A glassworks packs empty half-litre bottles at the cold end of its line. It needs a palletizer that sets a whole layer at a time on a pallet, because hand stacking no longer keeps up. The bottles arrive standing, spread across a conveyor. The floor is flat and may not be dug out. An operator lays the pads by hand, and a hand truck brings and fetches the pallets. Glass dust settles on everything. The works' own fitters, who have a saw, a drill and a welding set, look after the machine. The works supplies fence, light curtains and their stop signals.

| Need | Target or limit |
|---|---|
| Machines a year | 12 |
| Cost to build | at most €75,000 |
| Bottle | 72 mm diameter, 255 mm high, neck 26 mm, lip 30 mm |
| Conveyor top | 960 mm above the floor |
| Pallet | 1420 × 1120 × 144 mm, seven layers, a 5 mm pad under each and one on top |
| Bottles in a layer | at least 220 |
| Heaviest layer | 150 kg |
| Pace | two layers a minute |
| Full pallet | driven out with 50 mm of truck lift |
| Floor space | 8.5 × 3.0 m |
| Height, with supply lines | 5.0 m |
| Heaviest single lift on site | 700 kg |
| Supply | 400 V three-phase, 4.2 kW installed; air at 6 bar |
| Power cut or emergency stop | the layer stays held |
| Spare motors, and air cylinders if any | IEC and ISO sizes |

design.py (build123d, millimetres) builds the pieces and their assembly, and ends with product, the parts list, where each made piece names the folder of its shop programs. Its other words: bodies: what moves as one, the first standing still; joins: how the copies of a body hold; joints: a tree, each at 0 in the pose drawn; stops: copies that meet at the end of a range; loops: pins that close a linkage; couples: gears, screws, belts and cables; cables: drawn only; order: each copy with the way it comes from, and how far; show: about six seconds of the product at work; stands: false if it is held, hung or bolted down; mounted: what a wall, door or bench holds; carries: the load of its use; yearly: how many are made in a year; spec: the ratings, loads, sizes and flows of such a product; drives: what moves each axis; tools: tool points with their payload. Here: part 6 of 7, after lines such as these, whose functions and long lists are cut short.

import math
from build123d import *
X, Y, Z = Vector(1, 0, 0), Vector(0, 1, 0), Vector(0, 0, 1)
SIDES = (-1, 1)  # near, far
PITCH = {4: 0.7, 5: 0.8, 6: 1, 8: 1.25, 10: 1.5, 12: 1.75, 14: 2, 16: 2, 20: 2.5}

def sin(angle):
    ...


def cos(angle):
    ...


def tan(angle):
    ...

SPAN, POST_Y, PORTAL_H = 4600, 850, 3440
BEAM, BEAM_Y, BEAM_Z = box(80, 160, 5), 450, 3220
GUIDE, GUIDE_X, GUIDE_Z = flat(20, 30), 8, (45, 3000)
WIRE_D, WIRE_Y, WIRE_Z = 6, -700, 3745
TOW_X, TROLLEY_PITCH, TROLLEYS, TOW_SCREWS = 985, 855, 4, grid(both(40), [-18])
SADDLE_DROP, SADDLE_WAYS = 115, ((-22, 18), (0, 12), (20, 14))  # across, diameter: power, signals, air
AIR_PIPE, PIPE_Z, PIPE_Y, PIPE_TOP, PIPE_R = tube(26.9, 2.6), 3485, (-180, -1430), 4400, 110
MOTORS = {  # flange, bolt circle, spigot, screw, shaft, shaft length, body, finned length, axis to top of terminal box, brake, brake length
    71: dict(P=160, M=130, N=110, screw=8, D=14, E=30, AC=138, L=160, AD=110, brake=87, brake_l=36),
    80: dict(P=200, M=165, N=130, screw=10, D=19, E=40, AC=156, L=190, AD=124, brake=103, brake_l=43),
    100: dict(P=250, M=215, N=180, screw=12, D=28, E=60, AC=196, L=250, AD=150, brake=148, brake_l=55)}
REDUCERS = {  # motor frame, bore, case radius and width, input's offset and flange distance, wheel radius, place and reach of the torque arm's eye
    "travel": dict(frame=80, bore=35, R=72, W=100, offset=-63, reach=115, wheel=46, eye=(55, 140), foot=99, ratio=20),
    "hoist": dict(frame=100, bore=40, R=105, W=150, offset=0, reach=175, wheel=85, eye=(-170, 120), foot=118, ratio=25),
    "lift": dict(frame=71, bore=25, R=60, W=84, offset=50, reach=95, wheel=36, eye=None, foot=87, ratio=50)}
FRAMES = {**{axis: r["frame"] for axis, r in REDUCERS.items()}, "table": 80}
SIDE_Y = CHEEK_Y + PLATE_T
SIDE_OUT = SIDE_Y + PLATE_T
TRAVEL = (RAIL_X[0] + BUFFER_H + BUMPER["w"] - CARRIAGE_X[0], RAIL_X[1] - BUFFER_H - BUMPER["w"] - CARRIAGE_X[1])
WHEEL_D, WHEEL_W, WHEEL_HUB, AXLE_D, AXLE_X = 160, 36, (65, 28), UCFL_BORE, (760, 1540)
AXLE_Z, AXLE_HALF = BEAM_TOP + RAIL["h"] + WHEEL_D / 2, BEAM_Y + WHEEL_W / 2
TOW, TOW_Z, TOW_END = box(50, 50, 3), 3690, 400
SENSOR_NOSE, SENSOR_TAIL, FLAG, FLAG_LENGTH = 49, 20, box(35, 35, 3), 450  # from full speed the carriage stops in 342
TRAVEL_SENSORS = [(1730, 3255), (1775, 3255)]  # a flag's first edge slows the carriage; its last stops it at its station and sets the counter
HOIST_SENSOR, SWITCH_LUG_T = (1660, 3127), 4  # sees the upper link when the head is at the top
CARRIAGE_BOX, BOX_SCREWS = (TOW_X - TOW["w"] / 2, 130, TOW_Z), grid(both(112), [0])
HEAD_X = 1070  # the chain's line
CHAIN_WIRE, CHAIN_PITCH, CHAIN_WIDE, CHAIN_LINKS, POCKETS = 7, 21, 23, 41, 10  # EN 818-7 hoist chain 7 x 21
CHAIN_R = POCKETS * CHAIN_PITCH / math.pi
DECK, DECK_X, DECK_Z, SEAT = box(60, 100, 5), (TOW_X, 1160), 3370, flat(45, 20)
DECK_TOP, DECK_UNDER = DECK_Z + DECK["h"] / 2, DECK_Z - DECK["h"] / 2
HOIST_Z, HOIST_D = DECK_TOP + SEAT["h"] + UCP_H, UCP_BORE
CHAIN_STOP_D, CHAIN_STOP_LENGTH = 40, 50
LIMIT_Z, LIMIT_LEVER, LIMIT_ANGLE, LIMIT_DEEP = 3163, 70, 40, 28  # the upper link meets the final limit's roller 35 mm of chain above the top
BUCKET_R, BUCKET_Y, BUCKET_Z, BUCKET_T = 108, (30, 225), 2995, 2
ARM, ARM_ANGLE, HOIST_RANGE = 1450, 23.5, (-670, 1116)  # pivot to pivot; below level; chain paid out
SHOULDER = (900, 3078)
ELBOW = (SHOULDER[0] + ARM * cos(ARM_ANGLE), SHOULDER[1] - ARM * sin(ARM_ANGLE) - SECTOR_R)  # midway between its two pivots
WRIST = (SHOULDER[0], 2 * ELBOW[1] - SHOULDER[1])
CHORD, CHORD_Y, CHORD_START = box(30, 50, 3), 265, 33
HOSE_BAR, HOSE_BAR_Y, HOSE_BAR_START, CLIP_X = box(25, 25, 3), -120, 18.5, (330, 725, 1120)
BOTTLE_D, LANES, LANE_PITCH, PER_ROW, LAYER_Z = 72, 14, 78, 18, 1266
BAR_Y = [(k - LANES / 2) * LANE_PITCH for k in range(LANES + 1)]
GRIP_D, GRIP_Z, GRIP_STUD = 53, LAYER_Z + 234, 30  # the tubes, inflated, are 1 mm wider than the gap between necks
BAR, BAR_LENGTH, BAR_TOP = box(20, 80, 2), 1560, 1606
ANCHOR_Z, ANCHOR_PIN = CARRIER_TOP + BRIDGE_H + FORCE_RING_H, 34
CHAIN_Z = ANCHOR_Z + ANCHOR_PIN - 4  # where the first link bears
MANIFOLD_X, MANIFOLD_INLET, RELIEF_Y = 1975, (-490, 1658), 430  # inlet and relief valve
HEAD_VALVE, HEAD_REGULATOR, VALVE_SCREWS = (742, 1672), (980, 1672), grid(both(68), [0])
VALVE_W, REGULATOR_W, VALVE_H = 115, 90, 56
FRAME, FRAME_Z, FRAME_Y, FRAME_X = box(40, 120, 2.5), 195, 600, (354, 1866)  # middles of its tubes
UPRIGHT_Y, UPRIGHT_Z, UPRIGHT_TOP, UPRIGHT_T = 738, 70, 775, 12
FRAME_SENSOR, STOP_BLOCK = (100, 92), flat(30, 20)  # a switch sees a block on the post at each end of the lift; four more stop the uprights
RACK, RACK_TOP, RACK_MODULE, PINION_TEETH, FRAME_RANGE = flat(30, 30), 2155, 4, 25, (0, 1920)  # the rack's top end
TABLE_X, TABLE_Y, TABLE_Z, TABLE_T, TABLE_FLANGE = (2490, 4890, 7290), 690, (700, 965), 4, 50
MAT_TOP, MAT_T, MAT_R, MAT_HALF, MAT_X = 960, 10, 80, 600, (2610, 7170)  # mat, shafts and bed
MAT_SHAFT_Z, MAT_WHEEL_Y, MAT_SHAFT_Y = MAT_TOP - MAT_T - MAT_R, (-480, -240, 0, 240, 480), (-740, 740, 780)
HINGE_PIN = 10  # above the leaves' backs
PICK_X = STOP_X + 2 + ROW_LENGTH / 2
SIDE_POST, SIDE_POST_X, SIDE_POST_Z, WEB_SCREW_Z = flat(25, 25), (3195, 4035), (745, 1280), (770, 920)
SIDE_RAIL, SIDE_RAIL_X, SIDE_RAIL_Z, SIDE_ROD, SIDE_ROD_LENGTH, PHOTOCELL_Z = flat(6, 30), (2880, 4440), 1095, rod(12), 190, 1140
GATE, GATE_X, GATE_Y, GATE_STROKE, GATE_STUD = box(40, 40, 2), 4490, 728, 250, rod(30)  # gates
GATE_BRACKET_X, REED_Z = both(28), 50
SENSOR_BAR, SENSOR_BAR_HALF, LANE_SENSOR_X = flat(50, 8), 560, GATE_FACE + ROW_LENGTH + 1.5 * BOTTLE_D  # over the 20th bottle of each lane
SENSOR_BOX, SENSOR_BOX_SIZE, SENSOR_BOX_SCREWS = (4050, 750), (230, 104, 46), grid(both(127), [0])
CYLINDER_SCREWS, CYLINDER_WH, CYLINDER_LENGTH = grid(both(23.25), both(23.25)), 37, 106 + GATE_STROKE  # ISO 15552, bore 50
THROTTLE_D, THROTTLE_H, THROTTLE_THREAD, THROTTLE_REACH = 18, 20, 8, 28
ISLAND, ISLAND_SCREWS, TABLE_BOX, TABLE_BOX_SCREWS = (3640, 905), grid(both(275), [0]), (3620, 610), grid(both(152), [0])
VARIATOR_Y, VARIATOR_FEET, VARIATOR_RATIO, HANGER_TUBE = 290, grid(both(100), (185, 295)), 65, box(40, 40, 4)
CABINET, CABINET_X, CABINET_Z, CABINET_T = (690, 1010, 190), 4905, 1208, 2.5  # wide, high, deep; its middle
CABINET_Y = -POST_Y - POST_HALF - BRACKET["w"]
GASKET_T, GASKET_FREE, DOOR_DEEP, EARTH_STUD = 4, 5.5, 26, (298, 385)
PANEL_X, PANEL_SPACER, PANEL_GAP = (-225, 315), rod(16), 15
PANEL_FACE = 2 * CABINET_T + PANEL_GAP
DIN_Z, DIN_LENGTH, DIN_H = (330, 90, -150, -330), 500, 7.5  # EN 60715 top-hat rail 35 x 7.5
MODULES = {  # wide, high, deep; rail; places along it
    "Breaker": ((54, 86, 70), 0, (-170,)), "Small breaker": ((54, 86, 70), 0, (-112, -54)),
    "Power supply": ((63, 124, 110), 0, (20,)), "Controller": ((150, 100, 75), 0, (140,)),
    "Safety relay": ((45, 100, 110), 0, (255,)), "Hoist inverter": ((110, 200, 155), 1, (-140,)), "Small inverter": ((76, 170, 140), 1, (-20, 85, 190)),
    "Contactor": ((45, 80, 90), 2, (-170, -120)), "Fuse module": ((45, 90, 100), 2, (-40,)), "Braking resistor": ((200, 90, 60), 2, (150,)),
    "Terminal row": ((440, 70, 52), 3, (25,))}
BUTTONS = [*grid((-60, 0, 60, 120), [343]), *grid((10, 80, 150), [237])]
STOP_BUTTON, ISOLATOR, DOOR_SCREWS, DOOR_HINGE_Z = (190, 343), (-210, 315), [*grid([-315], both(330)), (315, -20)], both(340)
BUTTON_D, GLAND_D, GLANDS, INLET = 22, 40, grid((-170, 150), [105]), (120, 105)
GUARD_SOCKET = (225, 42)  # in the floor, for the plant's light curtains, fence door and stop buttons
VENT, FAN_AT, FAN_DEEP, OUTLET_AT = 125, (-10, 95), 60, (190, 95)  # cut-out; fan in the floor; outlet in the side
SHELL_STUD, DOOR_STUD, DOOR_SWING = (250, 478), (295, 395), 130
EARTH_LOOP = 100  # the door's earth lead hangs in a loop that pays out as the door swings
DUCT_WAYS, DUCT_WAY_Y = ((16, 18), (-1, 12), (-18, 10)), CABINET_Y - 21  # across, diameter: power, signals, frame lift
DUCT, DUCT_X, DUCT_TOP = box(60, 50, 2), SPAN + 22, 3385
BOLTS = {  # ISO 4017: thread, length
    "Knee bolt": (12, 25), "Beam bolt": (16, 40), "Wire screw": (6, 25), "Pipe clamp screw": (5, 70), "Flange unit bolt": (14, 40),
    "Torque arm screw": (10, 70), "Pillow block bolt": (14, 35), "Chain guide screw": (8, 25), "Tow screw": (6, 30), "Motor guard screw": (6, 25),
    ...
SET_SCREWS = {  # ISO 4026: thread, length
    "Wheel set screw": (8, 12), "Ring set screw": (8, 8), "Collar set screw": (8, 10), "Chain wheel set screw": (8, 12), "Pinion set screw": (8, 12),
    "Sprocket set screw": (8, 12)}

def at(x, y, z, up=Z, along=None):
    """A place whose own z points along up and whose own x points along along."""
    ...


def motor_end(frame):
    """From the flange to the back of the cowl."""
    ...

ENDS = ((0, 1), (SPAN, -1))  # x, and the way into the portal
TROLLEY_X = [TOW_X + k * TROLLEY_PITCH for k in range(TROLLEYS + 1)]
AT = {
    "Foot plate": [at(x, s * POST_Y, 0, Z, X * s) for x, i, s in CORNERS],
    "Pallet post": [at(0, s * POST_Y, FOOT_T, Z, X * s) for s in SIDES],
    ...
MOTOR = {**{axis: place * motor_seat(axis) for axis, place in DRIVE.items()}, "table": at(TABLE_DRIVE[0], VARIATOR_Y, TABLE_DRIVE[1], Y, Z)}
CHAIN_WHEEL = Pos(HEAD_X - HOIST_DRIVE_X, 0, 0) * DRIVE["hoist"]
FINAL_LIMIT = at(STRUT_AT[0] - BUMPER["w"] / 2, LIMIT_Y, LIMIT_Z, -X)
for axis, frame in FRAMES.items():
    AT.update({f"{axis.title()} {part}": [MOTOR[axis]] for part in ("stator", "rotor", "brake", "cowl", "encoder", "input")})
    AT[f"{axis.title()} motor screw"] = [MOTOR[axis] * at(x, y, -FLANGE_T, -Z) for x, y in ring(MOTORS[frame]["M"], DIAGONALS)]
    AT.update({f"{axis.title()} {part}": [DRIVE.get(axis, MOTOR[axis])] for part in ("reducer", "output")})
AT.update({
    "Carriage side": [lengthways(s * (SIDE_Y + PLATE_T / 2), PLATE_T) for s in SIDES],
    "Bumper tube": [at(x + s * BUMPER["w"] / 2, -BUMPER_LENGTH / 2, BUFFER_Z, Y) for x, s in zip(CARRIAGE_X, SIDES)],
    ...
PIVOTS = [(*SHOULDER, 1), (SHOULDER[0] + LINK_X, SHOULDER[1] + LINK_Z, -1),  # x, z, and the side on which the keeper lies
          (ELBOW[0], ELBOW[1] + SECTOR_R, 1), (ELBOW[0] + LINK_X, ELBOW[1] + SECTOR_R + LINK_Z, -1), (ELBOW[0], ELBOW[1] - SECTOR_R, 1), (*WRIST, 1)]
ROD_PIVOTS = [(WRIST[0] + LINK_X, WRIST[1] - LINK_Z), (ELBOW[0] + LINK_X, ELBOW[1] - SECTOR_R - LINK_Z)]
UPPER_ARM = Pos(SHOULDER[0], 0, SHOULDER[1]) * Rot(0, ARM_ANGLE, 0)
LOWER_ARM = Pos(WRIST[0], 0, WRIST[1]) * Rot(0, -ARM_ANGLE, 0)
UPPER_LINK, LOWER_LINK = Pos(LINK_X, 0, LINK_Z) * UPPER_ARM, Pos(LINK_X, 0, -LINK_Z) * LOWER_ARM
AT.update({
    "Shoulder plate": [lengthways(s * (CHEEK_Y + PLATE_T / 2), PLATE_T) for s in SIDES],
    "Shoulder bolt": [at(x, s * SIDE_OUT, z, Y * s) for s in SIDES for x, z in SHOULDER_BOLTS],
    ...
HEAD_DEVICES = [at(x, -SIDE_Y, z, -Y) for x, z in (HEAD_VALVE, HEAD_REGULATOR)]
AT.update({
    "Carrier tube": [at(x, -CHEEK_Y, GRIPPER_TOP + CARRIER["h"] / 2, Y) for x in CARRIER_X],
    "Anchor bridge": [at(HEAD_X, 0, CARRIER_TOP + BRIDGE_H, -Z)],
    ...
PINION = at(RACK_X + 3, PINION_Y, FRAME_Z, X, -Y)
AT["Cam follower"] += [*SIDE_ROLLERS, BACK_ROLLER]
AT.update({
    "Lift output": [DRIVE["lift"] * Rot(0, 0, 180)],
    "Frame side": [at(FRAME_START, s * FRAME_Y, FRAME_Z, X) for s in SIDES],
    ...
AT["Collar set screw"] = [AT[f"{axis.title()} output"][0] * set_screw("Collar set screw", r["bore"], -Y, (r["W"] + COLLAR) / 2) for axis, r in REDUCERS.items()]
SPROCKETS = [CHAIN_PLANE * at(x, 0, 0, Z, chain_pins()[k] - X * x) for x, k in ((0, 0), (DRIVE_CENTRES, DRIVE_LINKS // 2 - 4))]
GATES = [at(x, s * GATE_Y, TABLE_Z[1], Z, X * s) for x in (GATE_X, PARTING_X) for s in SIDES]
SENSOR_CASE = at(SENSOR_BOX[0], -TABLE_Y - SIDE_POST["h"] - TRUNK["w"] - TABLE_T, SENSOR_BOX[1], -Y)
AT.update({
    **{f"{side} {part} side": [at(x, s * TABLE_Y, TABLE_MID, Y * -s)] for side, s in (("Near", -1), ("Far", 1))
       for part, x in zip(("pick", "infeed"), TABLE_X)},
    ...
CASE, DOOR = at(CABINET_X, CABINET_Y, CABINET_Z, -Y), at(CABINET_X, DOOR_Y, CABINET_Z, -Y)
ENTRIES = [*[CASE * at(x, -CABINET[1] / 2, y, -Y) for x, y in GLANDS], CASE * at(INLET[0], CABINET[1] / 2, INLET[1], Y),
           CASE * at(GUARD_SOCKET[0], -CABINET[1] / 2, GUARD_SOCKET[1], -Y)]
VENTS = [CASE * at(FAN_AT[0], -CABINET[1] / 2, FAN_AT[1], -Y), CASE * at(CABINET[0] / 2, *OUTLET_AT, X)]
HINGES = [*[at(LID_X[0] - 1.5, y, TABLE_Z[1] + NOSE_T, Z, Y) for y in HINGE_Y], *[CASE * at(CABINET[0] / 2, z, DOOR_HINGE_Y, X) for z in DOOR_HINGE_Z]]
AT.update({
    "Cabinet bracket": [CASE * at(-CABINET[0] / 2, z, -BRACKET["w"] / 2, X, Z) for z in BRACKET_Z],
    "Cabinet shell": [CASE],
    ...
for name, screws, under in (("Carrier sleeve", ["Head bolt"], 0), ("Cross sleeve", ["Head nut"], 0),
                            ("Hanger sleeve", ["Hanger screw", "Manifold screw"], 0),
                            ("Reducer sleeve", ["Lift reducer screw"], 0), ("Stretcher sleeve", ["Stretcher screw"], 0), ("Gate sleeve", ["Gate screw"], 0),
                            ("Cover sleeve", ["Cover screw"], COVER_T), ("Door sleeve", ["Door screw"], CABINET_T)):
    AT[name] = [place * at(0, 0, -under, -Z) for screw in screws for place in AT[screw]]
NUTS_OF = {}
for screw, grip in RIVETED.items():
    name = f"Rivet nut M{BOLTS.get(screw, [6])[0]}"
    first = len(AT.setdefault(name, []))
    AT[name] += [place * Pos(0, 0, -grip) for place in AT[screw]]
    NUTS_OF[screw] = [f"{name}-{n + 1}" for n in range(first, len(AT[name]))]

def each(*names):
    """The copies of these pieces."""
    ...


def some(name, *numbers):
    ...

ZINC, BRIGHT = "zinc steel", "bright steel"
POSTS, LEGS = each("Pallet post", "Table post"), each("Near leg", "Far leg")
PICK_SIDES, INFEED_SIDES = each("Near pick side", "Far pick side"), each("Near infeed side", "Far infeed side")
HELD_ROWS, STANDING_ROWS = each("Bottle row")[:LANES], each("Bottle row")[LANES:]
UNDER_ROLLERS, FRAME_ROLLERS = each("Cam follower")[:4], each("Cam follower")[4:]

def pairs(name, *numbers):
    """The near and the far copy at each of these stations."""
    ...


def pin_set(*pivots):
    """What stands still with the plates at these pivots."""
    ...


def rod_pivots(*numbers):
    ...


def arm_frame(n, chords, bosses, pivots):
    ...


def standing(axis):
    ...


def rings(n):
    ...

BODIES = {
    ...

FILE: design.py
    "carriage": each("Carriage side", "Bumper tube", "Carriage strut", "Deck beam", "Bearing seat", "Roller block", UNDER_ROLLERS, pairs("Flange unit", 1, 2),
                     pairs("Flange unit race", 1, 2),
                     pairs("Flange unit bolt", 1, 2, 3, 4), pairs("Flange unit nut", 1, 2, 3, 4), "Torque arm screw", "Pillow block", "Pillow block race",
                     "Pillow block bolt", "Chain guide", "Chain stripper", "Chain stop", "Final limit switch", "Limit switch screw", NUTS_OF["Limit switch screw"],
                     "Chain guide screw", "Chain fairlead", "Torque pad", "Switch lug", "Proximity switch-4", "Bucket wrap", "Bucket side", "Tow post",
                     "Tow arm", "Tow plate", "Tow screw", "Trolley-1", "Motor guard", "Motor guard screw", NUTS_OF["Motor guard screw"],
                     NUTS_OF["Carriage box screw"],
                     pairs("Proximity switch", 1), "Carriage box", "Carriage box screw", "Shoulder plate", "Shoulder bolt", "Shoulder nut", standing("Travel"),
                     standing("Hoist"), pin_set(1, 2)),
    "idle wheels": each("Idle axle", "Wheel-1", "Guide wheel-1", pairs("Wheel set screw", 1), some("Axle key", 1, 2), rings(1)),
    "drive wheels": each("Drive axle", "Wheel-2", "Guide wheel-2", pairs("Wheel set screw", 2), some("Axle key", 3, 4, 5), rings(2), "Travel output",
                         "Collar set screw-1"),
    "chain wheel": each("Hoist shaft", "Hoist key", "Chain wheel", "Chain wheel set screw", "Pillow block ring", pairs("Ring set screw", 9, 10), "Hoist output",
                        "Collar set screw-2"),
    "upper arm": arm_frame(1, 1, 1, (1, 3)),
    "upper link": each(pairs("Arm chord", 2), pairs("Pivot boss", 2, 3), some("Cross tube", 2, 4), pairs("Pivot race", 2, 4), "Link brace", "Half brace"),
    "elbow": each("Elbow plate", "Elbow tube", pin_set(3, 4, 5), rod_pivots(2, 4)),
    "lower arm": arm_frame(2, 3, 4, (5, 6)),
    **{f"{side} rod": each(f"Levelling rod-{n}", *[pairs(name, n) for name in ("Rod bush", "Rod lock nut", "Rod end")])
       for n, side in ((1, "near"), (2, "far"))},
    "head": each("Wrist plate", "Carrier tube", "Anchor bridge", "Bridge leg", "Anchor lock nut", "Backing rail", "Backing lug", "Force ring", "Chain anchor",
                 "Anchor spring", "Anchor nut", "Lift chain", "Gripper side", "Gripper end",
                 "Gripper cross", "Head bolt", "Head nut", "Skirt", "Rubbing plate", "Rubbing plate screw", NUTS_OF["Rubbing plate screw"], "Carrier bar",
                 "Tube hanger", "Hanger screw", "Grip tube", "Grip core",
                 "Grip nut", "Manifold", "Manifold screw", "Grip valve", "Grip regulator", "Valve screw", "Carrier sleeve", "Cross sleeve",
                 "Hanger sleeve", "Relief valve",
                 HELD_ROWS, pin_set(6), rod_pivots(1, 3)),  # the layer hangs between the tubes only while they are inflated
    "centering frame": each("Frame side", "Frame end", "Frame cap", "Back beam", "Frame upright", "Guide roller", "Guide roller bolt", "Long lead in",
                            "Short lead in", "Lead in screw", NUTS_OF["Lead in screw"], "Upright rib", "Side roller boss", "Back roller boss", FRAME_ROLLERS,
                            "Frame strap", "Strap screw", NUTS_OF["Strap screw"], "Proximity switch-3", "Reducer sleeve", "Lift reducer screw", standing("Lift")),
    "pinion": each("Pinion", "Pinion shaft", "Pinion key", "Pinion set screw", "Lift output", "Collar set screw-3"),
    "head shaft": each("Head shaft", "Mat key", "Sprocket key", "Large sprocket", each("Mat sprocket")[:5], each("Sprocket set screw")[1:7], rings(3)),
    "tail shaft": each("Tail shaft", each("Mat sprocket")[5:], each("Sprocket set screw")[7:], rings(4)),
    "table output": each("Table output", "Small sprocket", "Sprocket set screw-1"),
    **{gate: each(stud, comb, f"Gate bar-{n}", *[pairs(name, n) for name in ("Gate piston", "Gate sleeve", "Gate screw")])
       for n, gate, stud, comb in ((1, "gate", "Gate stud", "Gate comb"), (2, "parting gate", "Parting stud", "Parting comb"))},
    "door": each("Cabinet door", "Door sleeve", "Bonding stud-2", "Push button", "Stop button", "Isolator", "Contact block", "Isolator block",
                 pairs("Hinge leaf", 2),
                 each("Hinge screw")[9::2], NUTS_OF["Hinge screw"][9::2]),
    **{f"door screw {n}": some("Door screw", n) for n in (1, 2, 3)},
    **{f"{axis} rotor": each(f"{axis.title()} rotor", f"{axis.title()} input") for axis in FRAMES},
    **{f"trolley {n}": some("Trolley", n) for n in range(2, TROLLEYS + 1)},
}


def hinge(name, on, moves, x, z, y=0, swing=0):
    """A hinge about y; swing: 1 or -1 if it turns with or against the upper arm as the chain is paid out."""
    angles = [math.degrees(math.asin(sin(ARM_ANGLE) + paid / 2 / ARM)) - ARM_ANGLE for paid in HOIST_RANGE]
    return {"name": name, "type": "hinge", "on": on, "moves": moves, "at": [x, y, z], "axis": Y,
            **({"range": sorted(swing * round(1.02 * a, 1) for a in angles)} if swing else {})}


def spindle(name, on, place, moves=None):
    return {"name": name, "type": "hinge", "on": on, "moves": moves or name, "at": place.position, "axis": place.z_axis.direction}


def slide(name, moves, point, axis, stroke):
    return {"name": name, "type": "slide", "on": "portal", "moves": moves, "at": point, "axis": axis, "range": stroke}


SHARES = {n: (TROLLEYS + 1 - n) / TROLLEYS for n in range(2, TROLLEYS + 1)}  # of the carriage's travel, for each free trolley
CHAIN_PER_DEGREE, UNDONE = math.radians(CHAIN_R), BOLTS["Door screw"][1] / PITCH[6] * 360
GATE_CYLINDERS = (("gate", 1), ("parting gate", 3))
JOINTS = [
    slide("travel", "carriage", [AXLE_X[1], -BEAM_Y, AXLE_Z - WHEEL_D / 2], X, TRAVEL),
    hinge("idle wheels", "carriage", "idle wheels", AXLE_X[0], AXLE_Z),
    hinge("drive wheels", "carriage", "drive wheels", AXLE_X[1], AXLE_Z),
    {**spindle("chain wheel", "carriage", CHAIN_WHEEL), "range": [paid / CHAIN_PER_DEGREE for paid in HOIST_RANGE]},
    {"name": "hoist", "type": "cord", "on": "carriage", "moves": "head", "at": [HEAD_X, 0, DECK_Z], "axis": -Z, "range": HOIST_RANGE},
    hinge("shoulder", "carriage", "upper link", *PIVOTS[1][:2], swing=1),
    hinge("elbow", "upper link", "elbow", *PIVOTS[3][:2], swing=-1),
    hinge("upper sector", "elbow", "upper arm", *PIVOTS[2][:2], swing=1),
    hinge("lower sector", "elbow", "lower arm", *PIVOTS[4][:2], swing=-1),
    hinge("near rod", "elbow", "near rod", *ROD_PIVOTS[1], -CHORD_Y, swing=-1),
    hinge("far rod", "elbow", "far rod", *ROD_PIVOTS[1], CHORD_Y, swing=-1),
    # The controller, not a latch, keeps the frame below the head; the whole stroke is free with the head over the table
    {**slide("frame lift", "centering frame", [GUIDE_X, -UPRIGHT_Y, FRAME_Z], Z, FRAME_RANGE), "after": {"travel": PICK_X - HEAD_X}},
    spindle("pinion", "centering frame", PINION),
    hinge("mat", "portal", "head shaft", MAT_X[0], MAT_SHAFT_Z),
    hinge("tail shaft", "portal", "tail shaft", MAT_X[1], MAT_SHAFT_Z),
    spindle("table output", "portal", SPROCKETS[0]),
    slide("gate", "gate", GATES[0].position, Z, (0, GATE_STROKE)),
    slide("parting gate", "parting gate", GATES[2].position, Z, (0, GATE_STROKE)),
    *[{**spindle(f"door screw {n}", "portal", place), "type": "screw", "pitch": PITCH[6], "range": [0, UNDONE], "comes_out": True}
      for n, place in enumerate(AT["Door screw"], 1)],
    {**spindle("door", "portal", HINGES[2] * at(0, 0, HINGE_PIN, X)), "range": [0, DOOR_SWING], "after": {f"door screw {n}": UNDONE for n in (1, 2, 3)},
     "holds_by": "hand"},
    *[spindle(f"{axis} rotor", on, MOTOR[axis]) for axis, on in zip(FRAMES, ("carriage", "carriage", "centering frame", "portal"))],
    *[slide(f"trolley {n}", f"trolley {n}", [TROLLEY_X[n - 1], WIRE_Y, WIRE_Z], X, [part * x for x in TRAVEL]) for n, part in SHARES.items()],
]
LOOPS = [
    {"between": ["upper arm", "carriage"], "at": [SHOULDER[0], 0, SHOULDER[1]], "axis": Y},
    {"between": ["lower arm", "head"], "at": [WRIST[0], 0, WRIST[1]], "axis": Y},
    *[{"between": [f"{side} rod", "head"], "at": [ROD_PIVOTS[0][0], s * CHORD_Y, ROD_PIVOTS[0][1]], "axis": Y} for side, s in (("near", -1), ("far", 1))],
]
COUPLES = [
    {"follows": "idle wheels", "drive": "travel", "ratio": math.degrees(2 / WHEEL_D), "between": ["Wheel-1", "Rail-1"], "friction": True},
    {"follows": "drive wheels", "drive": "travel", "ratio": math.degrees(2 / WHEEL_D), "between": ["Wheel-2", "Rail-1"], "friction": True},
    {"follows": "hoist", "drive": "chain wheel", "ratio": CHAIN_PER_DEGREE, "drum": "Chain wheel-1"},
    {"follows": "lower sector", "drive": "upper sector", "ratio": -1, "between": ["Gear sector-3", "Gear sector-1"]},
    {"follows": "pinion", "drive": "frame lift", "ratio": math.degrees(2 / RACK_MODULE / PINION_TEETH), "between": ["Pinion-1", "Rack-1"]},
    {"follows": "tail shaft", "drive": "mat", "between": ["Mat sprocket-8", "Mat sprocket-3"], "belt": "Mat-1"},
    {"follows": "table output", "drive": "mat", "between": ["Small sprocket-1", "Large sprocket-1"], "belt": "Drive chain-1"},
    *[{"follows": f"{axis} rotor", "drive": joint, "ratio": REDUCERS[axis]["ratio"] if axis in REDUCERS else VARIATOR_RATIO,
       "between": each(f"{axis.title()} input", f"{axis.title()} output"), "unit": True}
      for axis, joint in zip(FRAMES, ("drive wheels", "chain wheel", "pinion", "table output"))],
    *[{"follows": f"trolley {n}", "drive": "travel", "ratio": part, "cable": True} for n, part in SHARES.items()],
]
DRIVES = [  # motor torque x ratio x efficiency, over the wheel's radius where the axis is straight
    # The driven wheels slip above about 650 N, so the travel ramps are set to 0.5 m/s2
    {"joint": "travel", "by": each("Travel stator", "Travel rotor"), "rated": 1000, "peak": 1500, "speed": 585, "brake": True},  # 5.1 x 20 x 0.8 / 0.08
    {"joint": "chain wheel", "by": each("Hoist stator", "Hoist rotor"), "rated": 345, "peak": 450, "speed": 343, "brake": True},  # 14.7 x 25 x 0.94: 5.2 kN at 0.4 m/s
    {"joint": "frame lift", "by": each("Lift stator", "Lift rotor"), "rated": 1550, "peak": 2300, "speed": 143, "brake": True},  # 2.6 x 50 x 0.6 / 0.05
    {"joint": "mat", "by": each("Table stator", "Table rotor"), "rated": 220, "peak": 330, "speed": 102, "brake": True},
    *[{"joint": gate, "by": [f"Gate cylinder-{n}", f"Gate piston-{n}"], "rated": 1650, "peak": 2350, "speed": 200}
      for gate, n in GATE_CYLINDERS],  # both cylinders of a gate, opening at 6 bar; one is named
]

# Cables and hoses

def spot(place, *point):
    return (place * Pos(*point)).position


def laid(body, d, *points, ease=3.2):
    """A cable's way along straight runs on one body, with a bend of ease diameters at each corner."""
    points = [Vector(p) for p in points]
    ways = [(q - p).normalized() for p, q in zip(points, points[1:])]
    through = [[body, points[0], ways[0]]]
    for corner, a, b in zip(points[1:], ways, ways[1:]):
        lead = ease * d * tan(a.get_angle(b) / 2)
        through += [[body, corner - a * lead, a], [body, corner + b * lead, b]]
    return [*through, [body, points[-1], ways[-1]]]


def passing(body, place, point, way):
    return [[body, spot(place, *point), (spot(place, *way) - place.position).normalized()]]


def cable(d, finish, *ways):
    return {"d": d, "finish": finish, "through": [point for way in ways for point in way]}


def lead(body, d, *points, finish="black rubber", ease=3.2):
    return cable(d, finish, laid(body, d, *points, ease=ease))


def motor_plug(axis, side):
    return [spot(MOTOR[axis], side * x, MOTORS[FRAMES[axis]]["AD"] - 22, -106) for x in (105, 46)]


def encoder_plug(axis):
    return [spot(MOTOR[axis], 0, y, -motor_end(FRAMES[axis]) - 20) for y in (85, 29)]


def festoon(y):
    """Over each saddle in turn, from the fixed clamp to the carriage."""
    bodies = ["portal", *[f"trolley {n}" for n in range(TROLLEYS, 1, -1)], "carriage"]
    points = [[body, Vector(x + s * 72, WIRE_Y + y, SADDLE_Z - abs(s) * 48), Vector(-1, 0, s * 2.4).normalized()] for body, x in zip(bodies, TROLLEY_X[::-1])
              for s in (1, 0, -1)]
    return points[2:-2]


def down_the_arm(z):
    """A loop at the shoulder, the clips of the upper arm, a loop in the elbow, the clips of the lower arm."""
    y = HOSE_BAR_Y - HOSE_BAR["w"] / 2 - 13
    return [*passing("upper arm", UPPER_ARM, (110, -90, z - 150), (1, -0.8, 0.6)), *passing("upper arm", UPPER_ARM, (CLIP_X[0] - 20, y, z), X),
            *passing("upper arm", UPPER_ARM, (CLIP_X[-1] + 20, y, z), X),
            *[point for a in (90, 0, -90) for point in passing("elbow", Pos(ELBOW[0], y - 40, ELBOW[1] - 95), ((100 + z) * cos(a), 0, (100 + z) * sin(a)),
                                                               (sin(a), 0, -cos(a)))],
            *passing("lower arm", LOWER_ARM, (CLIP_X[-1] + 20, y, z), -X), *passing("lower arm", LOWER_ARM, (CLIP_X[0] - 20, y, z), -X),
            *passing("lower arm", LOWER_ARM, (150, -200, z + 90), (-1, -0.8, 0.5))]


def terminal(x, side):
    """A terminal on the top (1) or the bottom (-1) of the row in the cabinet."""
    return Vector(x, CABINET_Y - 42, CABINET_Z + DIN_Z[-1] + side * MODULES["Terminal row"][0][1] / 2)


def up_the_duct(x, rise, way, top):
    start, duct = terminal(x, 1), Vector(DUCT_X + DUCT_WAYS[way][0], DUCT_WAY_Y, 0)
    return [start, start + Z * rise, Vector(duct.X, start.Y, start.Z + rise), duct + Z * CABINET_Z, duct + Z * top]


def module_end(name, n, side, shift, depth):
    """From a unit's top (1) or bottom (-1) terminals to the wireway beside its rail."""
    (_, high, _), rail, places = MODULES[name]
    return [spot(CASE, places[n - 1] + shift, z, depth) for z in (DIN_Z[rail] + side * high / 2, WIREWAY_Z[rail + (side < 0)] + depth - 42)]


def over_the_hinge(d, start, rise):
    """From a unit on the door, along the door to its hinge side."""
    x, z = start
    return laid("door", d, *[spot(CASE, *p, CABINET[2]) for p in ((x, z), (x, rise), (PANEL_X[1] - 30, rise))])


def door_wire(place, end, depth):
    """A bundle from a unit on the door to the top terminals of one on the first rail."""
    top, way = module_end(*end, depth)
    corner = Vector(CABINET_X + PANEL_X[1] + 8, way.Y, way.Z)
    return cable(4, "black plastic", over_the_hinge(4, (place[0], place[1] + 20), way.Z - CABINET_Z), laid("portal", 4, corner - Y * 60, corner, way, top))


def wire(a, b, depth):
    """A bundle of cores in the cabinet, from one unit to another."""
    a, b = [module_end(*end, depth) for end in (a, b)]
    beside = [Vector(CABINET_X + PANEL_X[1] + 8, p.Y, p.Z) for p in (a[-1], b[-1])] if abs(a[-1].Z - b[-1].Z) > 1 else []
    return lead("portal", 4, *a, *beside, *b[::-1], finish="black plastic")


def in_cabinet(d, *points):
    return laid("portal", d, *[spot(CASE, *p) for p in points])


def gate_hose(k):
    """From the valve island to the throttle in the lower port of a gate cylinder; the upper port breathes through a silencer."""
    start, end = Vector(ISLAND[0] + 235 - 20 * k, -TABLE_Y - 60, ISLAND[1] - 35), spot(AT["Gate throttle"][k], THROTTLE_REACH, 0, THROTTLE_H / 2)
    low, x = 568 - 10 * k, end.X - 110 + 20 * k
    under = [(x, start.Y, low), (x, end.Y, low)] if end.Y > 0 else [(x, end.Y, low)]
    return lead("portal", 8, start, (start.X, start.Y, low), *under, (x, end.Y, end.Z), end, finish=HOSE)


def reed_lead(gate, x):
    """From a cylinder's switches to the underside of the sensor box."""
    start, end = spot(gate, 0, 36, REED_Z - CYLINDER_LENGTH), spot(SENSOR_CASE, x, -SENSOR_BOX_SIZE[1] / 2, 37)
    return lead("portal", 4, start, (start.X, end.Y, start.Z), (end.X, end.Y, start.Z), end)


SADDLE_Z, WIREWAY_Z, HOSE, SHEATH, EARTH = WIRE_Z - SADDLE_DROP, (430, 230, -58, -250), "#e9e4d4 plastic", "#b8b4a8 plastic", "green plastic"
BOX_UNDER, TABLE_BOX_UNDER, VALVE_TOP = CARRIAGE_BOX[2] - 60, TABLE_BOX[1] - 85, HEAD_VALVE[1] + VALVE_H / 2
LANE_PLUGS = [spot(sensor, 0, 0, SENSOR_TAIL) for sensor in AT["Lane sensor"]]
COIL = [["centering frame", Vector(165 + 30 * cos(a), 750 + 30 * sin(a), 740 - a / 6), Vector(-sin(a), cos(a), -1 / math.pi).normalized()]
        for a in range(180, 2341, 90)]

# Supply rails
#   400 V 3~, 16 A: mains inlet > isolator > 16 A breaker > contactors 1 and 2 in series > the four inverters, and > 4 A breaker 2 > the brake rectifiers
#   24 V, 10 A: isolator > 4 A breaker 1 > power supply > fuse module, 2 A each for controller and fan, safety relay, festoon, and table and frame
#   earth: inlet > earth stud > the studs on shell and door, and rail terminals > a core in each motor cable
#   6 bar: air pipe > air unit > festoon hose > grip regulator's through port > the grip valve's pilot and ejector, which sucks the tubes flat
#   1 bar: grip regulator > 20 mm hose > grip valve > 20 mm hose > manifold with its 1.3 bar relief valve > the 15 tubes, which take their 70 litres in 4.5 s
#   6 bar: air unit > valve island > gate throttles > gate cylinders; air opens the gates and only their weight (80 and 105 N) shuts them; eight valves serve the infeed line
# Loads
#   hoist motor 4.8 A and brake: hoist inverter and its brake output;  travel motor 2 A and brake: small inverter 1;  both by the festoon's 14 G 2.5 cable and the carriage box
#   lift motor 1.1 A, brake, encoder and home switch: small inverter 2 and counter 3, by the hybrid cable along the far runway and its coil
#   table motor 1.6 A and brake: small inverter 3, by the first gland's cable and the table box
#   table encoder, valve island and sensor box: controller, by the second gland's cable
#   14 lane sensors, the gates' reed switches: sensor box
#   travel and hoist encoders, travel and top switches, force ring, grip valve and its pressure switch: controller, by the festoon's 36 x 0.34 cable and the carriage box
#   push buttons: controller inputs
# Safety relay
#   inputs: the stop button; the hoist's final limit, by the festoon; the plant's light curtains, fence door and stop buttons, by the guard socket
#   outputs: both contactors, which cut motors and brake supply, so that all brakes close; safe torque off of each inverter; the 24 V of the valve island,
#   whose valves then centre and hold the gates where they are. The grip valve stays as it is, and keeps the layer
# The ties that hold the cables to the frame, and the single cores in the cabinet, are left off
CABLES = [
    cable(16, ZINC, [["carriage", Vector(HEAD_X, 2 * CHAIN_R, BUCKET_Z + BUCKET_T + CHAIN_STOP_D), Z],
                     ["carriage", Vector(HEAD_X, 2 * CHAIN_R, DECK_Z), Z]]),
    cable(CHAIN_WIRE, ZINC, [["carriage", Vector(HEAD_X, 2 * CHAIN_R, DECK_Z), Z]],  # through the wheel's groove
          [["carriage", Vector(HEAD_X, CHAIN_R * (1 + cos(a)), HOIST_Z + CHAIN_R * sin(a)), Vector(0, -sin(a), cos(a))] for a in range(0, 181, 45)],
          [["carriage", Vector(HEAD_X, 0, DECK_Z), -Z]]),
    cable(16, ZINC, [["carriage", Vector(HEAD_X, 0, DECK_Z), -Z], ["head", Vector(HEAD_X, 0, CHAIN_Z + CHAIN_LINKS * CHAIN_PITCH), -Z]]),  # and down to the head
    cable(18, SHEATH, laid("portal", 18, *up_the_duct(4780, 88, 0, 3600), (4520, WIRE_Y - 22, SADDLE_Z), (TROLLEY_X[-1], WIRE_Y - 22, SADDLE_Z)), festoon(-22),
          laid("carriage", 18, (TOW_X, WIRE_Y - 22, SADDLE_Z), (895, WIRE_Y - 22, SADDLE_Z), (895, -400, TOW_Z + 20),
               (895, CARRIAGE_BOX[1] - 100, TOW_Z + 20))),
    cable(12, SHEATH, laid("portal", 12, *up_the_duct(4750, 66, 1, 3560), (4490, WIRE_Y, SADDLE_Z), (TROLLEY_X[-1], WIRE_Y, SADDLE_Z)), festoon(0),
          laid("carriage", 12, (TOW_X, WIRE_Y, SADDLE_Z), (913, WIRE_Y, SADDLE_Z), (913, -400, TOW_Z), (913, CARRIAGE_BOX[1] - 100, TOW_Z))),
    cable(14, HOSE, laid("portal", 14, (SPAN - 30, -145, PIPE_Z), (4470, -145, PIPE_Z), (4470, WIRE_Y + 20, SADDLE_Z), (TROLLEY_X[-1], WIRE_Y + 20, SADDLE_Z)),
          festoon(20),
          laid("carriage", 14, (TOW_X, WIRE_Y + 20, SADDLE_Z), (928, WIRE_Y + 20, SADDLE_Z), (850, -420, 3510), (815, 110, 3560), (815, 110, 3040)),
          down_the_arm(-13),
          laid("head", 14, (960, -345, 1850), (960, -345, VALVE_TOP))),
    cable(10, "black rubber", laid("carriage", 10, (895, 60, BOX_UNDER), (895, 60, 3560), (835, 90, 3400), (835, 90, 3040)), down_the_arm(13),
          laid("head", 10, (910, -352, 1860), (910, -352, 1765), (HEAD_VALVE[0], -352, 1765), (HEAD_VALVE[0], -352, VALVE_TOP))),

    lead("carriage", 10, (915, 110, BOX_UNDER), (915, 110, 3594), (1050, 110, 3594), *motor_plug("hoist", 1)),
    lead("carriage", 6, (940, 60, BOX_UNDER), (940, 60, 3600), (1080, -250, 3585), (1110, -475, 3574), *encoder_plug("hoist")),
    lead("carriage", 10, (915, 190, BOX_UNDER), (915, 190, 3594), (1640, 190, 3594), *motor_plug("travel", -1)),
    lead("carriage", 6, (940, 165, BOX_UNDER), (940, 165, 3608), (1800, 165, 3640), *encoder_plug("travel")),
    *[lead("carriage", 5, (900, y, BOX_UNDER), (900, y, 3594), (x, y, 3594), (x, y, z), (x, SIDE_Y - SENSOR_TAIL, z))
      for (x, z), y in zip(TRAVEL_SENSORS, (216, 206))],
    lead("carriage", 5, (935, 222, BOX_UNDER), (935, 222, 3605), (1200, 340, 3520), (HOIST_SENSOR[0], 340, 3520), (HOIST_SENSOR[0], 340, 3210),
         (HOIST_SENSOR[0], 385, 3165),
         (HOIST_SENSOR[0], 385, HOIST_SENSOR[1]), (HOIST_SENSOR[0], SIDE_OUT + SWITCH_LUG_T + SENSOR_TAIL, HOIST_SENSOR[1])),
    lead("carriage", 6, (900, 135, BOX_UNDER), (900, 135, 3604), (1846, 100, 3604), (1846, 100, LIMIT_Z), spot(FINAL_LIMIT, -65, 0, LIMIT_DEEP / 2)),

    lead("head", 10, (945, -366, VALVE_TOP), (945, -366, 1738), (785, -366, 1738), (785, -366, VALVE_TOP), finish=HOSE),  # 6 bar to pilot and ejector
    lead("head", 20, spot(HEAD_DEVICES[1], -REGULATOR_W / 2, 0, 30), spot(HEAD_DEVICES[0], VALVE_W / 2, 0, 30), finish=HOSE),  # 1 bar

    lead("head", 20, *[(x, y, MANIFOLD_INLET[1]) for x, y in ((HEAD_VALVE[0] - VALVE_W / 2, -352), (612, -352), (612, MANIFOLD_INLET[0]),
                                                              (MANIFOLD_X - 15, MANIFOLD_INLET[0]))], finish=HOSE),
    lead("head", 5, (715, -338, VALVE_TOP), (715, -338, 1780), (715, -220, 1780), (800, 0, 1710), (980, 0, 1710), (1010, 0, ANCHOR_Z - 6),
         (HEAD_X - 20, 0, ANCHOR_Z - 6)),
    *[lead("head", 8, (MANIFOLD_X, y, BAR_TOP - 44), (MANIFOLD_X, y, GRIP_Z), (HEAD_X + BAR_LENGTH / 2 + GRIP_STUD, y, GRIP_Z), finish=HOSE, ease=6)
      for y in BAR_Y],

    cable(10, SHEATH, laid("portal", 10, *up_the_duct(4725, 48, 2, 3420), (4505, -941, 3420), (4505, 497, 3420), (4505, 497, 3305), (92, 497, 3305),
                           (82, 780, 3305), (82, 780, 2750), (67, 850, 2600), (67, 850, 1800)),
          passing("centering frame", Location(), (135, 810, 800), (0.1, -0.3, -1)), COIL,
          laid("centering frame", 10, (125, 690, 355), (100, 500, 300), (150, 40, 345), *motor_plug("lift", -1))),
    lead("centering frame", 6, *[spot(MOTOR["lift"], 0, y, z) for y, z in ((88, -152), (88, -200), (130, -motor_end(FRAMES["lift"]) - 20))],
         encoder_plug("lift")[1]),
    lead("centering frame", 5, spot(MOTOR["lift"], 30, 88, -152), (290, 200, 215), (200, 500, FRAME_SENSOR[1]), (FRAME_SENSOR[0], 640, FRAME_SENSOR[1]),
         (FRAME_SENSOR[0], UPRIGHT_Y - SENSOR_TAIL, FRAME_SENSOR[1])),

    *[cable(18, SHEATH, laid("portal", 18, start, start - Z * 35, (start.X, CABINET_Y - y, 755), (start.X, CABINET_Y - y, 650)),
            laid("portal", 18, (start.X, CABINET_Y - y, 640), (start.X, CABINET_Y - y, low), (4730, back, low), (x, back, low + 120),
                 (x, back, TABLE_BOX_UNDER), ease=6))
      for (gland, y), low, back, x in zip(GLANDS, (270, 170), (-765, -740), (3720, 3670)) for start in [terminal(CABINET_X + gland, -1)]],
    lead("portal", 10, (3560, -715, TABLE_BOX_UNDER), (3560, -715, 455), (3560, 184, 455), *motor_plug("table", -1)),
    lead("portal", 6, (3520, -715, TABLE_BOX_UNDER), (3520, -715, 480), (3520, -5, 480), *encoder_plug("table")),
    lead("portal", 8, (3560, -752, TABLE_BOX[1] + 85), (3560, -752, ISLAND[1] - 35)),
    lead("portal", 6, (TABLE_BOX[0] + 140, -772, 650), (3970, -772, 650), (3970, -772, SENSOR_BOX[1] - SENSOR_BOX_SIZE[1] / 2)),
    lead("portal", 5, (SIDE_POST_X[1], -772, SENSOR_BOX[1] + SENSOR_BOX_SIZE[1] / 2), (SIDE_POST_X[1], -772, PHOTOCELL_Z),
         (SIDE_POST_X[1], -TABLE_Y - SIDE_POST["h"] - SENSOR_TAIL, PHOTOCELL_Z)),
    lead("portal", 5, (SENSOR_BOX[0] + SENSOR_BOX_SIZE[0] / 2, -770, 730), (LANE_SENSOR_X, -770, 730), (LANE_SENSOR_X, -770, LANE_PLUGS[0].Z + 24),
         LANE_PLUGS[0] + Z * 24, LANE_PLUGS[0]),
    *[lead("portal", 5, a, a + Z * 24, b + Z * 24, b) for a, b in zip(LANE_PLUGS, LANE_PLUGS[1:])],
    reed_lead(GATES[0], 90), reed_lead(GATES[2], 65),
    lead("portal", 10, (SPAN, PIPE_Y[0] + 70, PIPE_Z), (SPAN, -60, PIPE_Z), (4700, -60, PIPE_Z), (4700, -780, 3440), (4670, -780, 2900), (4670, -780, 520),
         (3795, -750, 520), (3795, -750, ISLAND[1] - 35), finish=HOSE),
    *[gate_hose(k) for k in range(len(GATES))],

    cable(6, "black rubber", over_the_hinge(6, (ISOLATOR[0] - 8, ISOLATOR[1] + 20), 470),
          in_cabinet(6, (322, 470, 140), (322, 470, INLET[1]), (INLET[0], 470, INLET[1]), (INLET[0], CABINET[1] / 2 - 12, INLET[1]))),
    cable(4, EARTH, in_cabinet(4, (INLET[0], CABINET[1] / 2 - 12, 93), (INLET[0], 460, 93), (*EARTH_STUD, 93), (*EARTH_STUD, PANEL_FACE + 12))),
    cable(4, EARTH, in_cabinet(4, (*SHELL_STUD, CABINET_T + 12), (*SHELL_STUD, 70), (EARTH_STUD[0], EARTH_STUD[1] + 4, 70),
                               (EARTH_STUD[0], EARTH_STUD[1] + 4, PANEL_FACE + 7))),
    cable(4, EARTH, passing("door", DOOR, (*DOOR_STUD, -CABINET_T - 12), -Z),
          in_cabinet(4, *[(EARTH_STUD[0] + 4, EARTH_STUD[1] - drop, depth)
                          for drop, depth in ((30, 170), (EARTH_LOOP, 170), (EARTH_LOOP, 110), (0, 110), (0, PANEL_FACE + 7))])),
    lead("portal", 4, terminal(CABINET_X + FAN_AT[0], -1), terminal(CABINET_X + FAN_AT[0], -1) - Z * 30, spot(VENTS[0], 0, 0, -90),
         spot(VENTS[0], 0, 0, -FAN_DEEP)),
    door_wire(ISOLATOR, ("Breaker", 1, 1, -10), 30), door_wire(STOP_BUTTON, ("Safety relay", 1, 1, 10), 45),
    door_wire(BUTTONS[2], ("Controller", 1, 1, -30), 55),
    *[wire(a, b, 30 + 5 * ((k + 1) % 6)) for k, (a, b) in enumerate([
        (("Breaker", 1, 1, 10), ("Small breaker", 1, 1, -10)), (("Contactor", 2, 1, 0), ("Small breaker", 2, 1, -10)),
        (("Small breaker", 1, -1, 0), ("Power supply", 1, -1, 0)), (("Breaker", 1, -1, 0), ("Contactor", 1, 1, 0)),
        (("Small breaker", 2, -1, 0), ("Terminal row", 1, 1, 200)),
        (("Contactor", 1, -1, 0), ("Contactor", 2, -1, 0)), (("Contactor", 2, 1, 10), ("Hoist inverter", 1, -1, -10)),
        (("Hoist inverter", 1, 1, 20), ("Small inverter", 1, 1, -20)),
        (("Small inverter", 1, 1, 20), ("Small inverter", 2, 1, -20)), (("Small inverter", 2, 1, 20), ("Small inverter", 3, 1, -20)),
        (("Hoist inverter", 1, -1, 45), ("Braking resistor", 1, 1, -90)),
        (("Hoist inverter", 1, -1, 10), ("Terminal row", 1, 1, 0)), *[(("Small inverter", n, -1, 0), ("Terminal row", 1, 1, 40 * n)) for n in (1, 2, 3)],
        (("Fuse module", 1, -1, -10), ("Controller", 1, 1, -60)), (("Controller", 1, 1, 65), ("Safety relay", 1, 1, -10)),
        (("Controller", 1, -1, 0), ("Small inverter", 3, 1, 20)),
        (("Safety relay", 1, -1, 0), ("Contactor", 2, 1, -15)), (("Controller", 1, -1, 40), ("Terminal row", 1, 1, 160)),
        (("Power supply", 1, 1, 0), ("Fuse module", 1, 1, 0)), (("Fuse module", 1, -1, 10), ("Terminal row", 1, 1, -100)),
        (("Safety relay", 1, -1, 6), ("Contactor", 1, 1, -15)), (("Safety relay", 1, -1, 14), ("Terminal row", 1, 1, 180)),
        (("Safety relay", 1, -1, -18), ("Hoist inverter", 1, 1, -20)), *[(("Safety relay", 1, -1, -4 * n), ("Small inverter", n, 1, 0)) for n in (1, 2, 3)]])],
    lead("portal", 8, terminal(CABINET_X + GUARD_SOCKET[0], -1), spot(ENTRIES[3], 0, 0, -12)),
    *[lead("door", 4, spot(CASE, a[0] + 15, a[1], CABINET[2]), spot(CASE, b[0] - 15, b[1], CABINET[2])) for a, b in zip(BUTTONS, BUTTONS[1:]) if a[1] == b[1]],
    lead("door", 4, spot(CASE, BUTTONS[4][0], BUTTONS[1][1] - 20, CABINET[2]), spot(CASE, BUTTONS[4][0], BUTTONS[4][1] + 20, CABINET[2])),
]

# Order of assembly

def place_of(copy):
    name, n = copy.rsplit("-", 1)
    return AT[name][int(n) - 1]


def put(way, *rows):
    """One step for each row of copies; they come in against the vector way."""
    return [{"put": each(row), "from": way.normalized(), "travel": way.length} for row in rows]


def by_way(way_of, rows):
    """The copies of a row that come the same way share a step."""
    steps = []
    for row in map(each, rows):
        ways = [tuple(round(v, 3) + 0 for v in way_of(copy)) for copy in row]
        for way in dict.fromkeys(ways):
            steps += put(Vector(way), [copy for copy, own in zip(row, ways) if own == way])
    return steps


def fit(way, *rows):
    """As put, with way in each copy's own axes."""
    return by_way(lambda copy: (place_of(copy) * Pos(way)).position - place_of(copy).position, rows)


def from_sides(far, *rows):
    return by_way(lambda copy: Y * math.copysign(1, place_of(copy).position.Y) * far, rows)


def screw_in(*rows):
    return [step for row in map(each, rows) for step in fit(Z * ({**BOLTS, **SET_SCREWS}[row[0].rsplit("-", 1)[0]][1] + 4), row)]


def set_nuts(*screws):
    return fit(Z * 25, each(*[NUTS_OF[screw] for screw in screws]))


GROUPS = []


def group(name, *steps):
    """Built aside; what it returns is put in as one."""
    GROUPS.append({"group": name, "steps": [step for some_steps in steps for step in some_steps]})
    return f"@{name}"


def share(name, n, parts=2):
    """The n-th of equal shares of a piece's copies."""
    count = len(AT[name]) // parts
    return each(name)[count * (n - 1):count * n]


def end_frame(n, posts, *more):
    inward = X * ENDS[n - 1][1]
    return group(f"end frame {n}", put(Z * 100, share("Foot plate", n), posts, share("Foot gusset", n), share("End gusset", n)),
                 put(Z * 200, share("Cross beam", n)),
                 fit(Z * 50, share("Post cap", n)), put(inward * -50, share("Outer corner plate", n)),
                 put(inward * 50, share("Inner corner plate", n), share("Knee brace", n), share("Knee pad", n)),
                 put(Z * 400, share("Festoon mast", n), share("Mast rib", n)), *more)


def runway(n, *more):
    return group(f"runway {n}", put(Z * 100, share("Long beam", n), share("Rail", n), share("Buffer lug", n)), fit(Z * -50, share("Beam end plate", n)),
                 from_sides(50, share("Knee lug", n)), *more)


def gearmotor(axis, *more):
    return group(f"{axis.lower()} gearmotor", put(Z * 100, each(f"{axis} reducer", f"{axis} output", f"{axis} input", *more)),
                 fit(Z * -80, each(*[f"{axis} {part}" for part in ("stator", "rotor", "brake", "cowl", "encoder")])), screw_in(*each(f"{axis} motor screw")))


def flange_units(*numbers):
    return [*fit(Z * 160, each(*[some(name, *numbers) for name in ("Flange unit", "Flange unit race", "Flange unit ring")])),
            *screw_in(pairs("Flange unit bolt", *numbers)), *fit(Z * 25, pairs("Flange unit nut", *numbers))]


def pivot_bearings(*pivots):
    return fit(Z * 50, pairs("Pivot race", *pivots) + pairs("Pivot ball", *pivots), pairs("Pivot spacer", *pivots))


def geared_arm(name, n, chords, bosses, pivots):
    return group(name, put(Z * 100, share("Hose bar", n)), put(Y * 200, some("Cross tube", *pivots)),
                 fit(Z * 50, pairs("Pivot boss", bosses), share("Gear boss", n)),
                 from_sides(60, pairs("Arm chord", chords)), pivot_bearings(*pivots), fit(Z * 50, share("Sector dowel", n), share("Gear sector", n)),
                 screw_in(share("Sector screw", n)), fit(Z * 30, NUTS_OF["Hose clip screw"][3 * n - 3:3 * n], share("Hose clip", n)),
                 screw_in(share("Hose clip screw", n)))


def levelling_rod(n):
    return group(f"rod {n}", put(Z * 100, share("Levelling rod", n)), fit(Z * -30, share("Rod bush", n)), fit(Z * 30, share("Rod lock nut", n)),
                 fit(Z * 60, share("Rod end", n) + share("Rod end ball", n)))


def pin_in(n):
    return [*put(Y * 700, f"Pivot pin-{n}"), *fit(X * 30, f"Keeper-{n}"), *screw_in(pairs("Keeper screw", n))]


def rods_on(*numbers):
    return [*put(Z * -80, some("Rod spacer", *numbers)), *screw_in(some("Rod bolt", *numbers)), *fit(Z * 40, some("Rod nut", *numbers))]


def gripper_bar(n):
    return group(f"gripper bar {n}", put(Z * 100, f"Carrier bar-{n}"), put(Z * -100, pairs("Tube hanger", n)),
                 put(Y * 60, [f"Grip tube-{n}", f"Grip core-{n}"]), fit(Z * 30, pairs("Grip nut", n)))


def mat_shaft(n, shaft, keyed):
    """The sprockets are threaded on as the shaft is pushed across the table."""
    return [*flange_units(2 * n + 3), *put(Y * 1500, keyed), {"put": share("Mat sprocket", n), "along": f"{shaft}-1"}, *flange_units(2 * n + 4),
            *screw_in(pairs("Ring set screw", 2 * n + 3, 2 * n + 4), each("Sprocket set screw")[5 * n - 3:5 * n + 2])]


def table_edge(n, *more):
    out = Y * SIDES[n - 1]
    posts = group(f"side posts {n}", put(out * 50, share("Side post", n), share("Side bar", n), *more))
    guide = group(f"side guide {n}", put(out * 50, share("Side rail", n), share("Side rod", n)))
    fence = group(f"fence {n}", put(out * 80, share("Fence upright", n), share("Fence rod", n)), fit(Z * 20, share("Fence plug", n)))
    return [*put(out * 100, posts), *screw_in(share("Side post screw", n)), {"put": [guide], "path": [out * -200, Z * 60, X * -2200, Y * -3000]},
            *screw_in(share("Side rod screw", n)),
            *put(out * 100, share("Fence spacer", n), fence), *screw_in(share("Fence screw", n))]


HOIST = group("hoist", put(Z * 100, "Hoist shaft"), fit(X * 20, "Hoist key-1"), put(X * -200, "Chain wheel"), screw_in("Chain wheel set screw"),
              *[put(X * 300 * s, [f"{name}-{n}" for name in ("Pillow block", "Pillow block race", "Pillow block ring")]) for n, s in zip((1, 2), SIDES)],
              screw_in(pairs("Ring set screw", 9, 10)), fit(X * 20, "Hoist key-2"),
              put(X * 250, gearmotor("Hoist")), screw_in("Collar set screw-2"))
LINK = group("upper link", put(Z * 100, some("Cross tube", 2, 4)), fit(Z * 50, pairs("Pivot boss", 2, 3)), from_sides(60, pairs("Arm chord", 2)),
             put(UPPER_LINK.z_axis.direction * 80, "Link brace", "Half brace"), pivot_bearings(2, 4))
CARRIAGE = group(
    "carriage", put(Z * 100, "Deck beam"), from_sides(50, "Carriage side", "Roller block"), put(X * -80, "Bumper tube-1"),
    put(X * 120, "Bumper tube-2", "Carriage strut"),
    put(Z * -300, "Bucket wrap", "Bucket side", "Torque pad", "Switch lug"),
    put(Z * 150, "Chain fairlead", "Chain stripper", "Bearing seat", "Tow post", "Tow arm"), put(Y * -30, "Tow plate"),
    set_nuts("Motor guard screw", "Carriage box screw", "Limit switch screw"), fit(Z * 50, "Final limit switch"), screw_in("Limit switch screw"),
    [{"put": [HOIST], "path": [Z * 115, X * 100, Z * 400]}], screw_in(*each("Pillow block bolt")), put(Z * 300, gearmotor("Travel")),
    screw_in("Torque arm screw"),
    put(Y * -850, "Idle axle", group("drive axle with key", put(Z * 100, "Drive axle"), fit(X * 20, "Axle key-5"))), flange_units(1, 2, 3, 4),
    screw_in(pairs("Ring set screw", 1, 2, 3, 4), "Collar set screw-1"), fit(X * 20, pairs("Axle key", 1, 2)), fit(Z * -80, "Wheel", "Guide wheel"),
    screw_in("Wheel set screw"),
    put(Z * 400, "Chain guide"), screw_in("Chain guide screw"), put(Y * -200, "Motor guard"), screw_in("Motor guard screw"),
    put(Z * -120, "Shoulder plate"), screw_in("Shoulder bolt"), fit(Z * 25, "Shoulder nut"),
    fit(Z * 50, some("Proximity switch", 1, 2, 4), "Carriage box"),
    screw_in("Carriage box screw"), put(Z * -300, LINK), pin_in(2))
WRIST_FRAME = group("wrist", put(Z * 100, "Carrier tube"), from_sides(50, "Wrist plate"), put(Z * 150, "Bridge leg", "Anchor bridge", "Carrier sleeve"),
                    put(X * 60, "Anchor spring"), put(Z * 150, "Force ring", "Chain anchor"),
                    [{"put": each(name), "path": [Z * -down, X * 60]} for name, down in (("Anchor nut", 28), ("Anchor lock nut", 14))],
                    fit(Z * 30, "Grip valve", "Grip regulator"), screw_in("Valve screw"))
GRIPPER_FRAME = group("gripper", put(Z * 100, "Gripper side", "Gripper end", "Gripper cross"), fit(Z * -40, "Hanger sleeve", "Cross sleeve"),
                      put(Z * -80, "Backing lug", "Backing rail", "Skirt", "Manifold"), screw_in("Manifold screw"), put(Z * 30, "Relief valve"),
                      set_nuts("Rubbing plate screw"), fit(Z * 30, "Rubbing plate"), screw_in("Rubbing plate screw"),
                      put(Z * -150, *map(gripper_bar, range(1, LANES + 2))), screw_in("Hanger screw"))
CENTERING_FRAME = group(
    "centering frame", put(Z * 200, "Back beam", "Frame side", "Frame end"), put(X * 30, "Frame cap"), from_sides(30, "Frame upright"),
    put(X * -120, "Upright rib", "Side roller boss", "Back roller boss", FRAME_ROLLERS), set_nuts("Lead in screw", "Strap screw"),
    fit(Z * 30, "Frame strap"), screw_in("Strap screw"),
    put(Z * 300, gearmotor("Lift")), put(X * -70, "Reducer sleeve"), screw_in("Lift reducer screw"),
    put(X * -320, group("pinion on its shaft", put(Z * 100, "Pinion shaft"), fit(X * 20, "Pinion key"), put(X * -70, "Pinion"), screw_in("Pinion set screw"))),
    screw_in("Collar set screw-3"),
    put(Z * 100, "Long lead in", "Short lead in"), screw_in("Lead in screw"), fit(Z * 60, some("Guide roller", 2, 3, 6, 7), "Proximity switch-3"),
    screw_in(some("Guide roller bolt", 2, 3, 6, 7)))
TABLE_FRAME = group(
    "table frame", put(Z * 100, "Bed tube", "Runner"), from_sides(80, PICK_SIDES, INFEED_SIDES), put(X * -2000, some("Return bar", 2), some("Return bar", 1)),
    put(X * 2000, some("Return bar", 3), some("Return bar", 4)), put(X * -60, "Nose bar-1"), put(X * 60, "Nose bar-2"),
    put(Z * 150, "Steady arm"), put(Z * -60, "Drive hanger", "Drive plate", "Cover back", "Box plate", LEGS), put(Z * -100, "Leg tie", "Leg pad"),
    set_nuts("Stretcher screw", "Cover screw", "Nose screw", "Comb screw", "Side post screw", "Fence screw", "Gate bracket screw",
             "Table device screw"),
    fit(Z * 30, "Foot nut"), put(Z * -80, "Levelling foot"), from_sides(50, "Stretcher", "Stretcher cap", "Stretcher sleeve"), screw_in("Stretcher screw"))
PANEL = group("mounting panel", fit(Z * 30, "Mounting panel"), set_nuts("Din rail screw", "Earth stud"), fit(Z * 30, "Din rail", "Earth stud"),
              screw_in("Din rail screw"), fit(Z * 180, *MODULES))
CABINET_DOOR = group("cabinet door", put(Y * 50, "Cabinet door", "Door sleeve", "Bonding stud-2"),
                     fit(Z * 40, "Push button", "Stop button", "Isolator", "Contact block", "Isolator block"))

STEPS = [
    *put(Z * 100, end_frame(1, "Pallet post", put(X * 200, "Floor tie", "Stop block"), from_sides(-100, "Guide bar"), set_nuts("Tie bolt")),
         end_frame(2, "Table post", put(Y * -50, "Cabinet bracket", "Cable duct"), put(Z * -30, "Cable grip-1"), put(Z * 30, "Cable grip-2"))),
    *put(Z * 400, runway(1), runway(2, put(Y * -50, "Travel flag"))), *screw_in("Beam bolt", "Knee bolt"),
    *[{"put": share("Beam nut", n), "path": [X * -25 * ENDS[n - 1][1], Z * -250]} for n in (1, 2)], *fit(Z * 40, "Post anchor", "Post anchor nut", "Buffer"),
    {"put": [CARRIAGE], "path": [X * -120, Z * 1000]}, *fit(Z * 120, UNDER_ROLLERS),
    *put(X * -(SPAN + 200), "Festoon wire"), {"put": each("Trolley", "Festoon clamp"), "along": "Festoon wire-1"}, *fit(Z * 40, "Wire nut"),
    *screw_in("Wire screw", "Tow screw"),
    *put(Z * 80, "Pipe clamp"), *put(Y * -500, "Air pipe"), *screw_in("Pipe clamp screw"), *put(Y * 50, "Air unit"),

    *put(Z * -200, geared_arm("upper arm", 1, 1, 1, (1, 3))), *pin_in(1),
    *put(Z * -400, group("elbow", put(Z * 100, "Elbow tube"), from_sides(50, "Elbow plate"))), *pin_in(3), *pin_in(4),
    *put(Z * -200, geared_arm("lower arm", 2, 3, 4, (5, 6))), *pin_in(5), *put(Z * -120, levelling_rod(1), levelling_rod(2)), *rods_on(2, 4),
    *put(Z * -300, WRIST_FRAME), *pin_in(6), *rods_on(1, 3), {"put": each("Lift chain"), "in_place": "threaded"},
    {"put": each("Chain stop"), "path": [Z * (DECK_UNDER - BUCKET_Z), Y * 125, Z * 450]},
    *put(Z * -100, GRIPPER_FRAME), *screw_in(*each("Head bolt")), *fit(Z * 15, "Head nut"),

    *put(X * 300, CENTERING_FRAME), *put(X * -100, some("Guide roller", 1, 4, 5, 8)), *screw_in(some("Guide roller bolt", 1, 4, 5, 8)),
    *put(X * -200, group("lift mast", put(X * 50, "Mast tie", "Lift mast", "Rack"), from_sides(40, "Tie lug"))), *screw_in("Tie bolt"),

    # Mat and drive chain are pulled in open, and closed by a hinge rod and a connecting link; both are drawn endless
    *put(X * 2300, TABLE_FRAME), *put(Z * 60, "Wear strip"),
    {"put": [gearmotor("Table", "Variator wheel")], "path": [Z * -0.5, Y * -110, Z * -200]}, *screw_in("Variator screw"),
    {"put": each("Variator nut"), "path": [Z * 35, X * -500]},
    *mat_shaft(1, "Head shaft", group("head shaft with keys", put(Z * 100, "Head shaft"), fit(X * 20, "Mat key"))), *mat_shaft(2, "Tail shaft", "Tail shaft"),
    {"put": each("Shaft steady"), "path": [X * 16, Z * 200]}, *put(Z * 200, "Steady washer"), *screw_in("Steady screw"),
    {"put": each("Mat"), "in_place": "threaded"}, *fit(X * 20, "Sprocket key"),
    *put(Y * 60, "Small sprocket", "Large sprocket"),
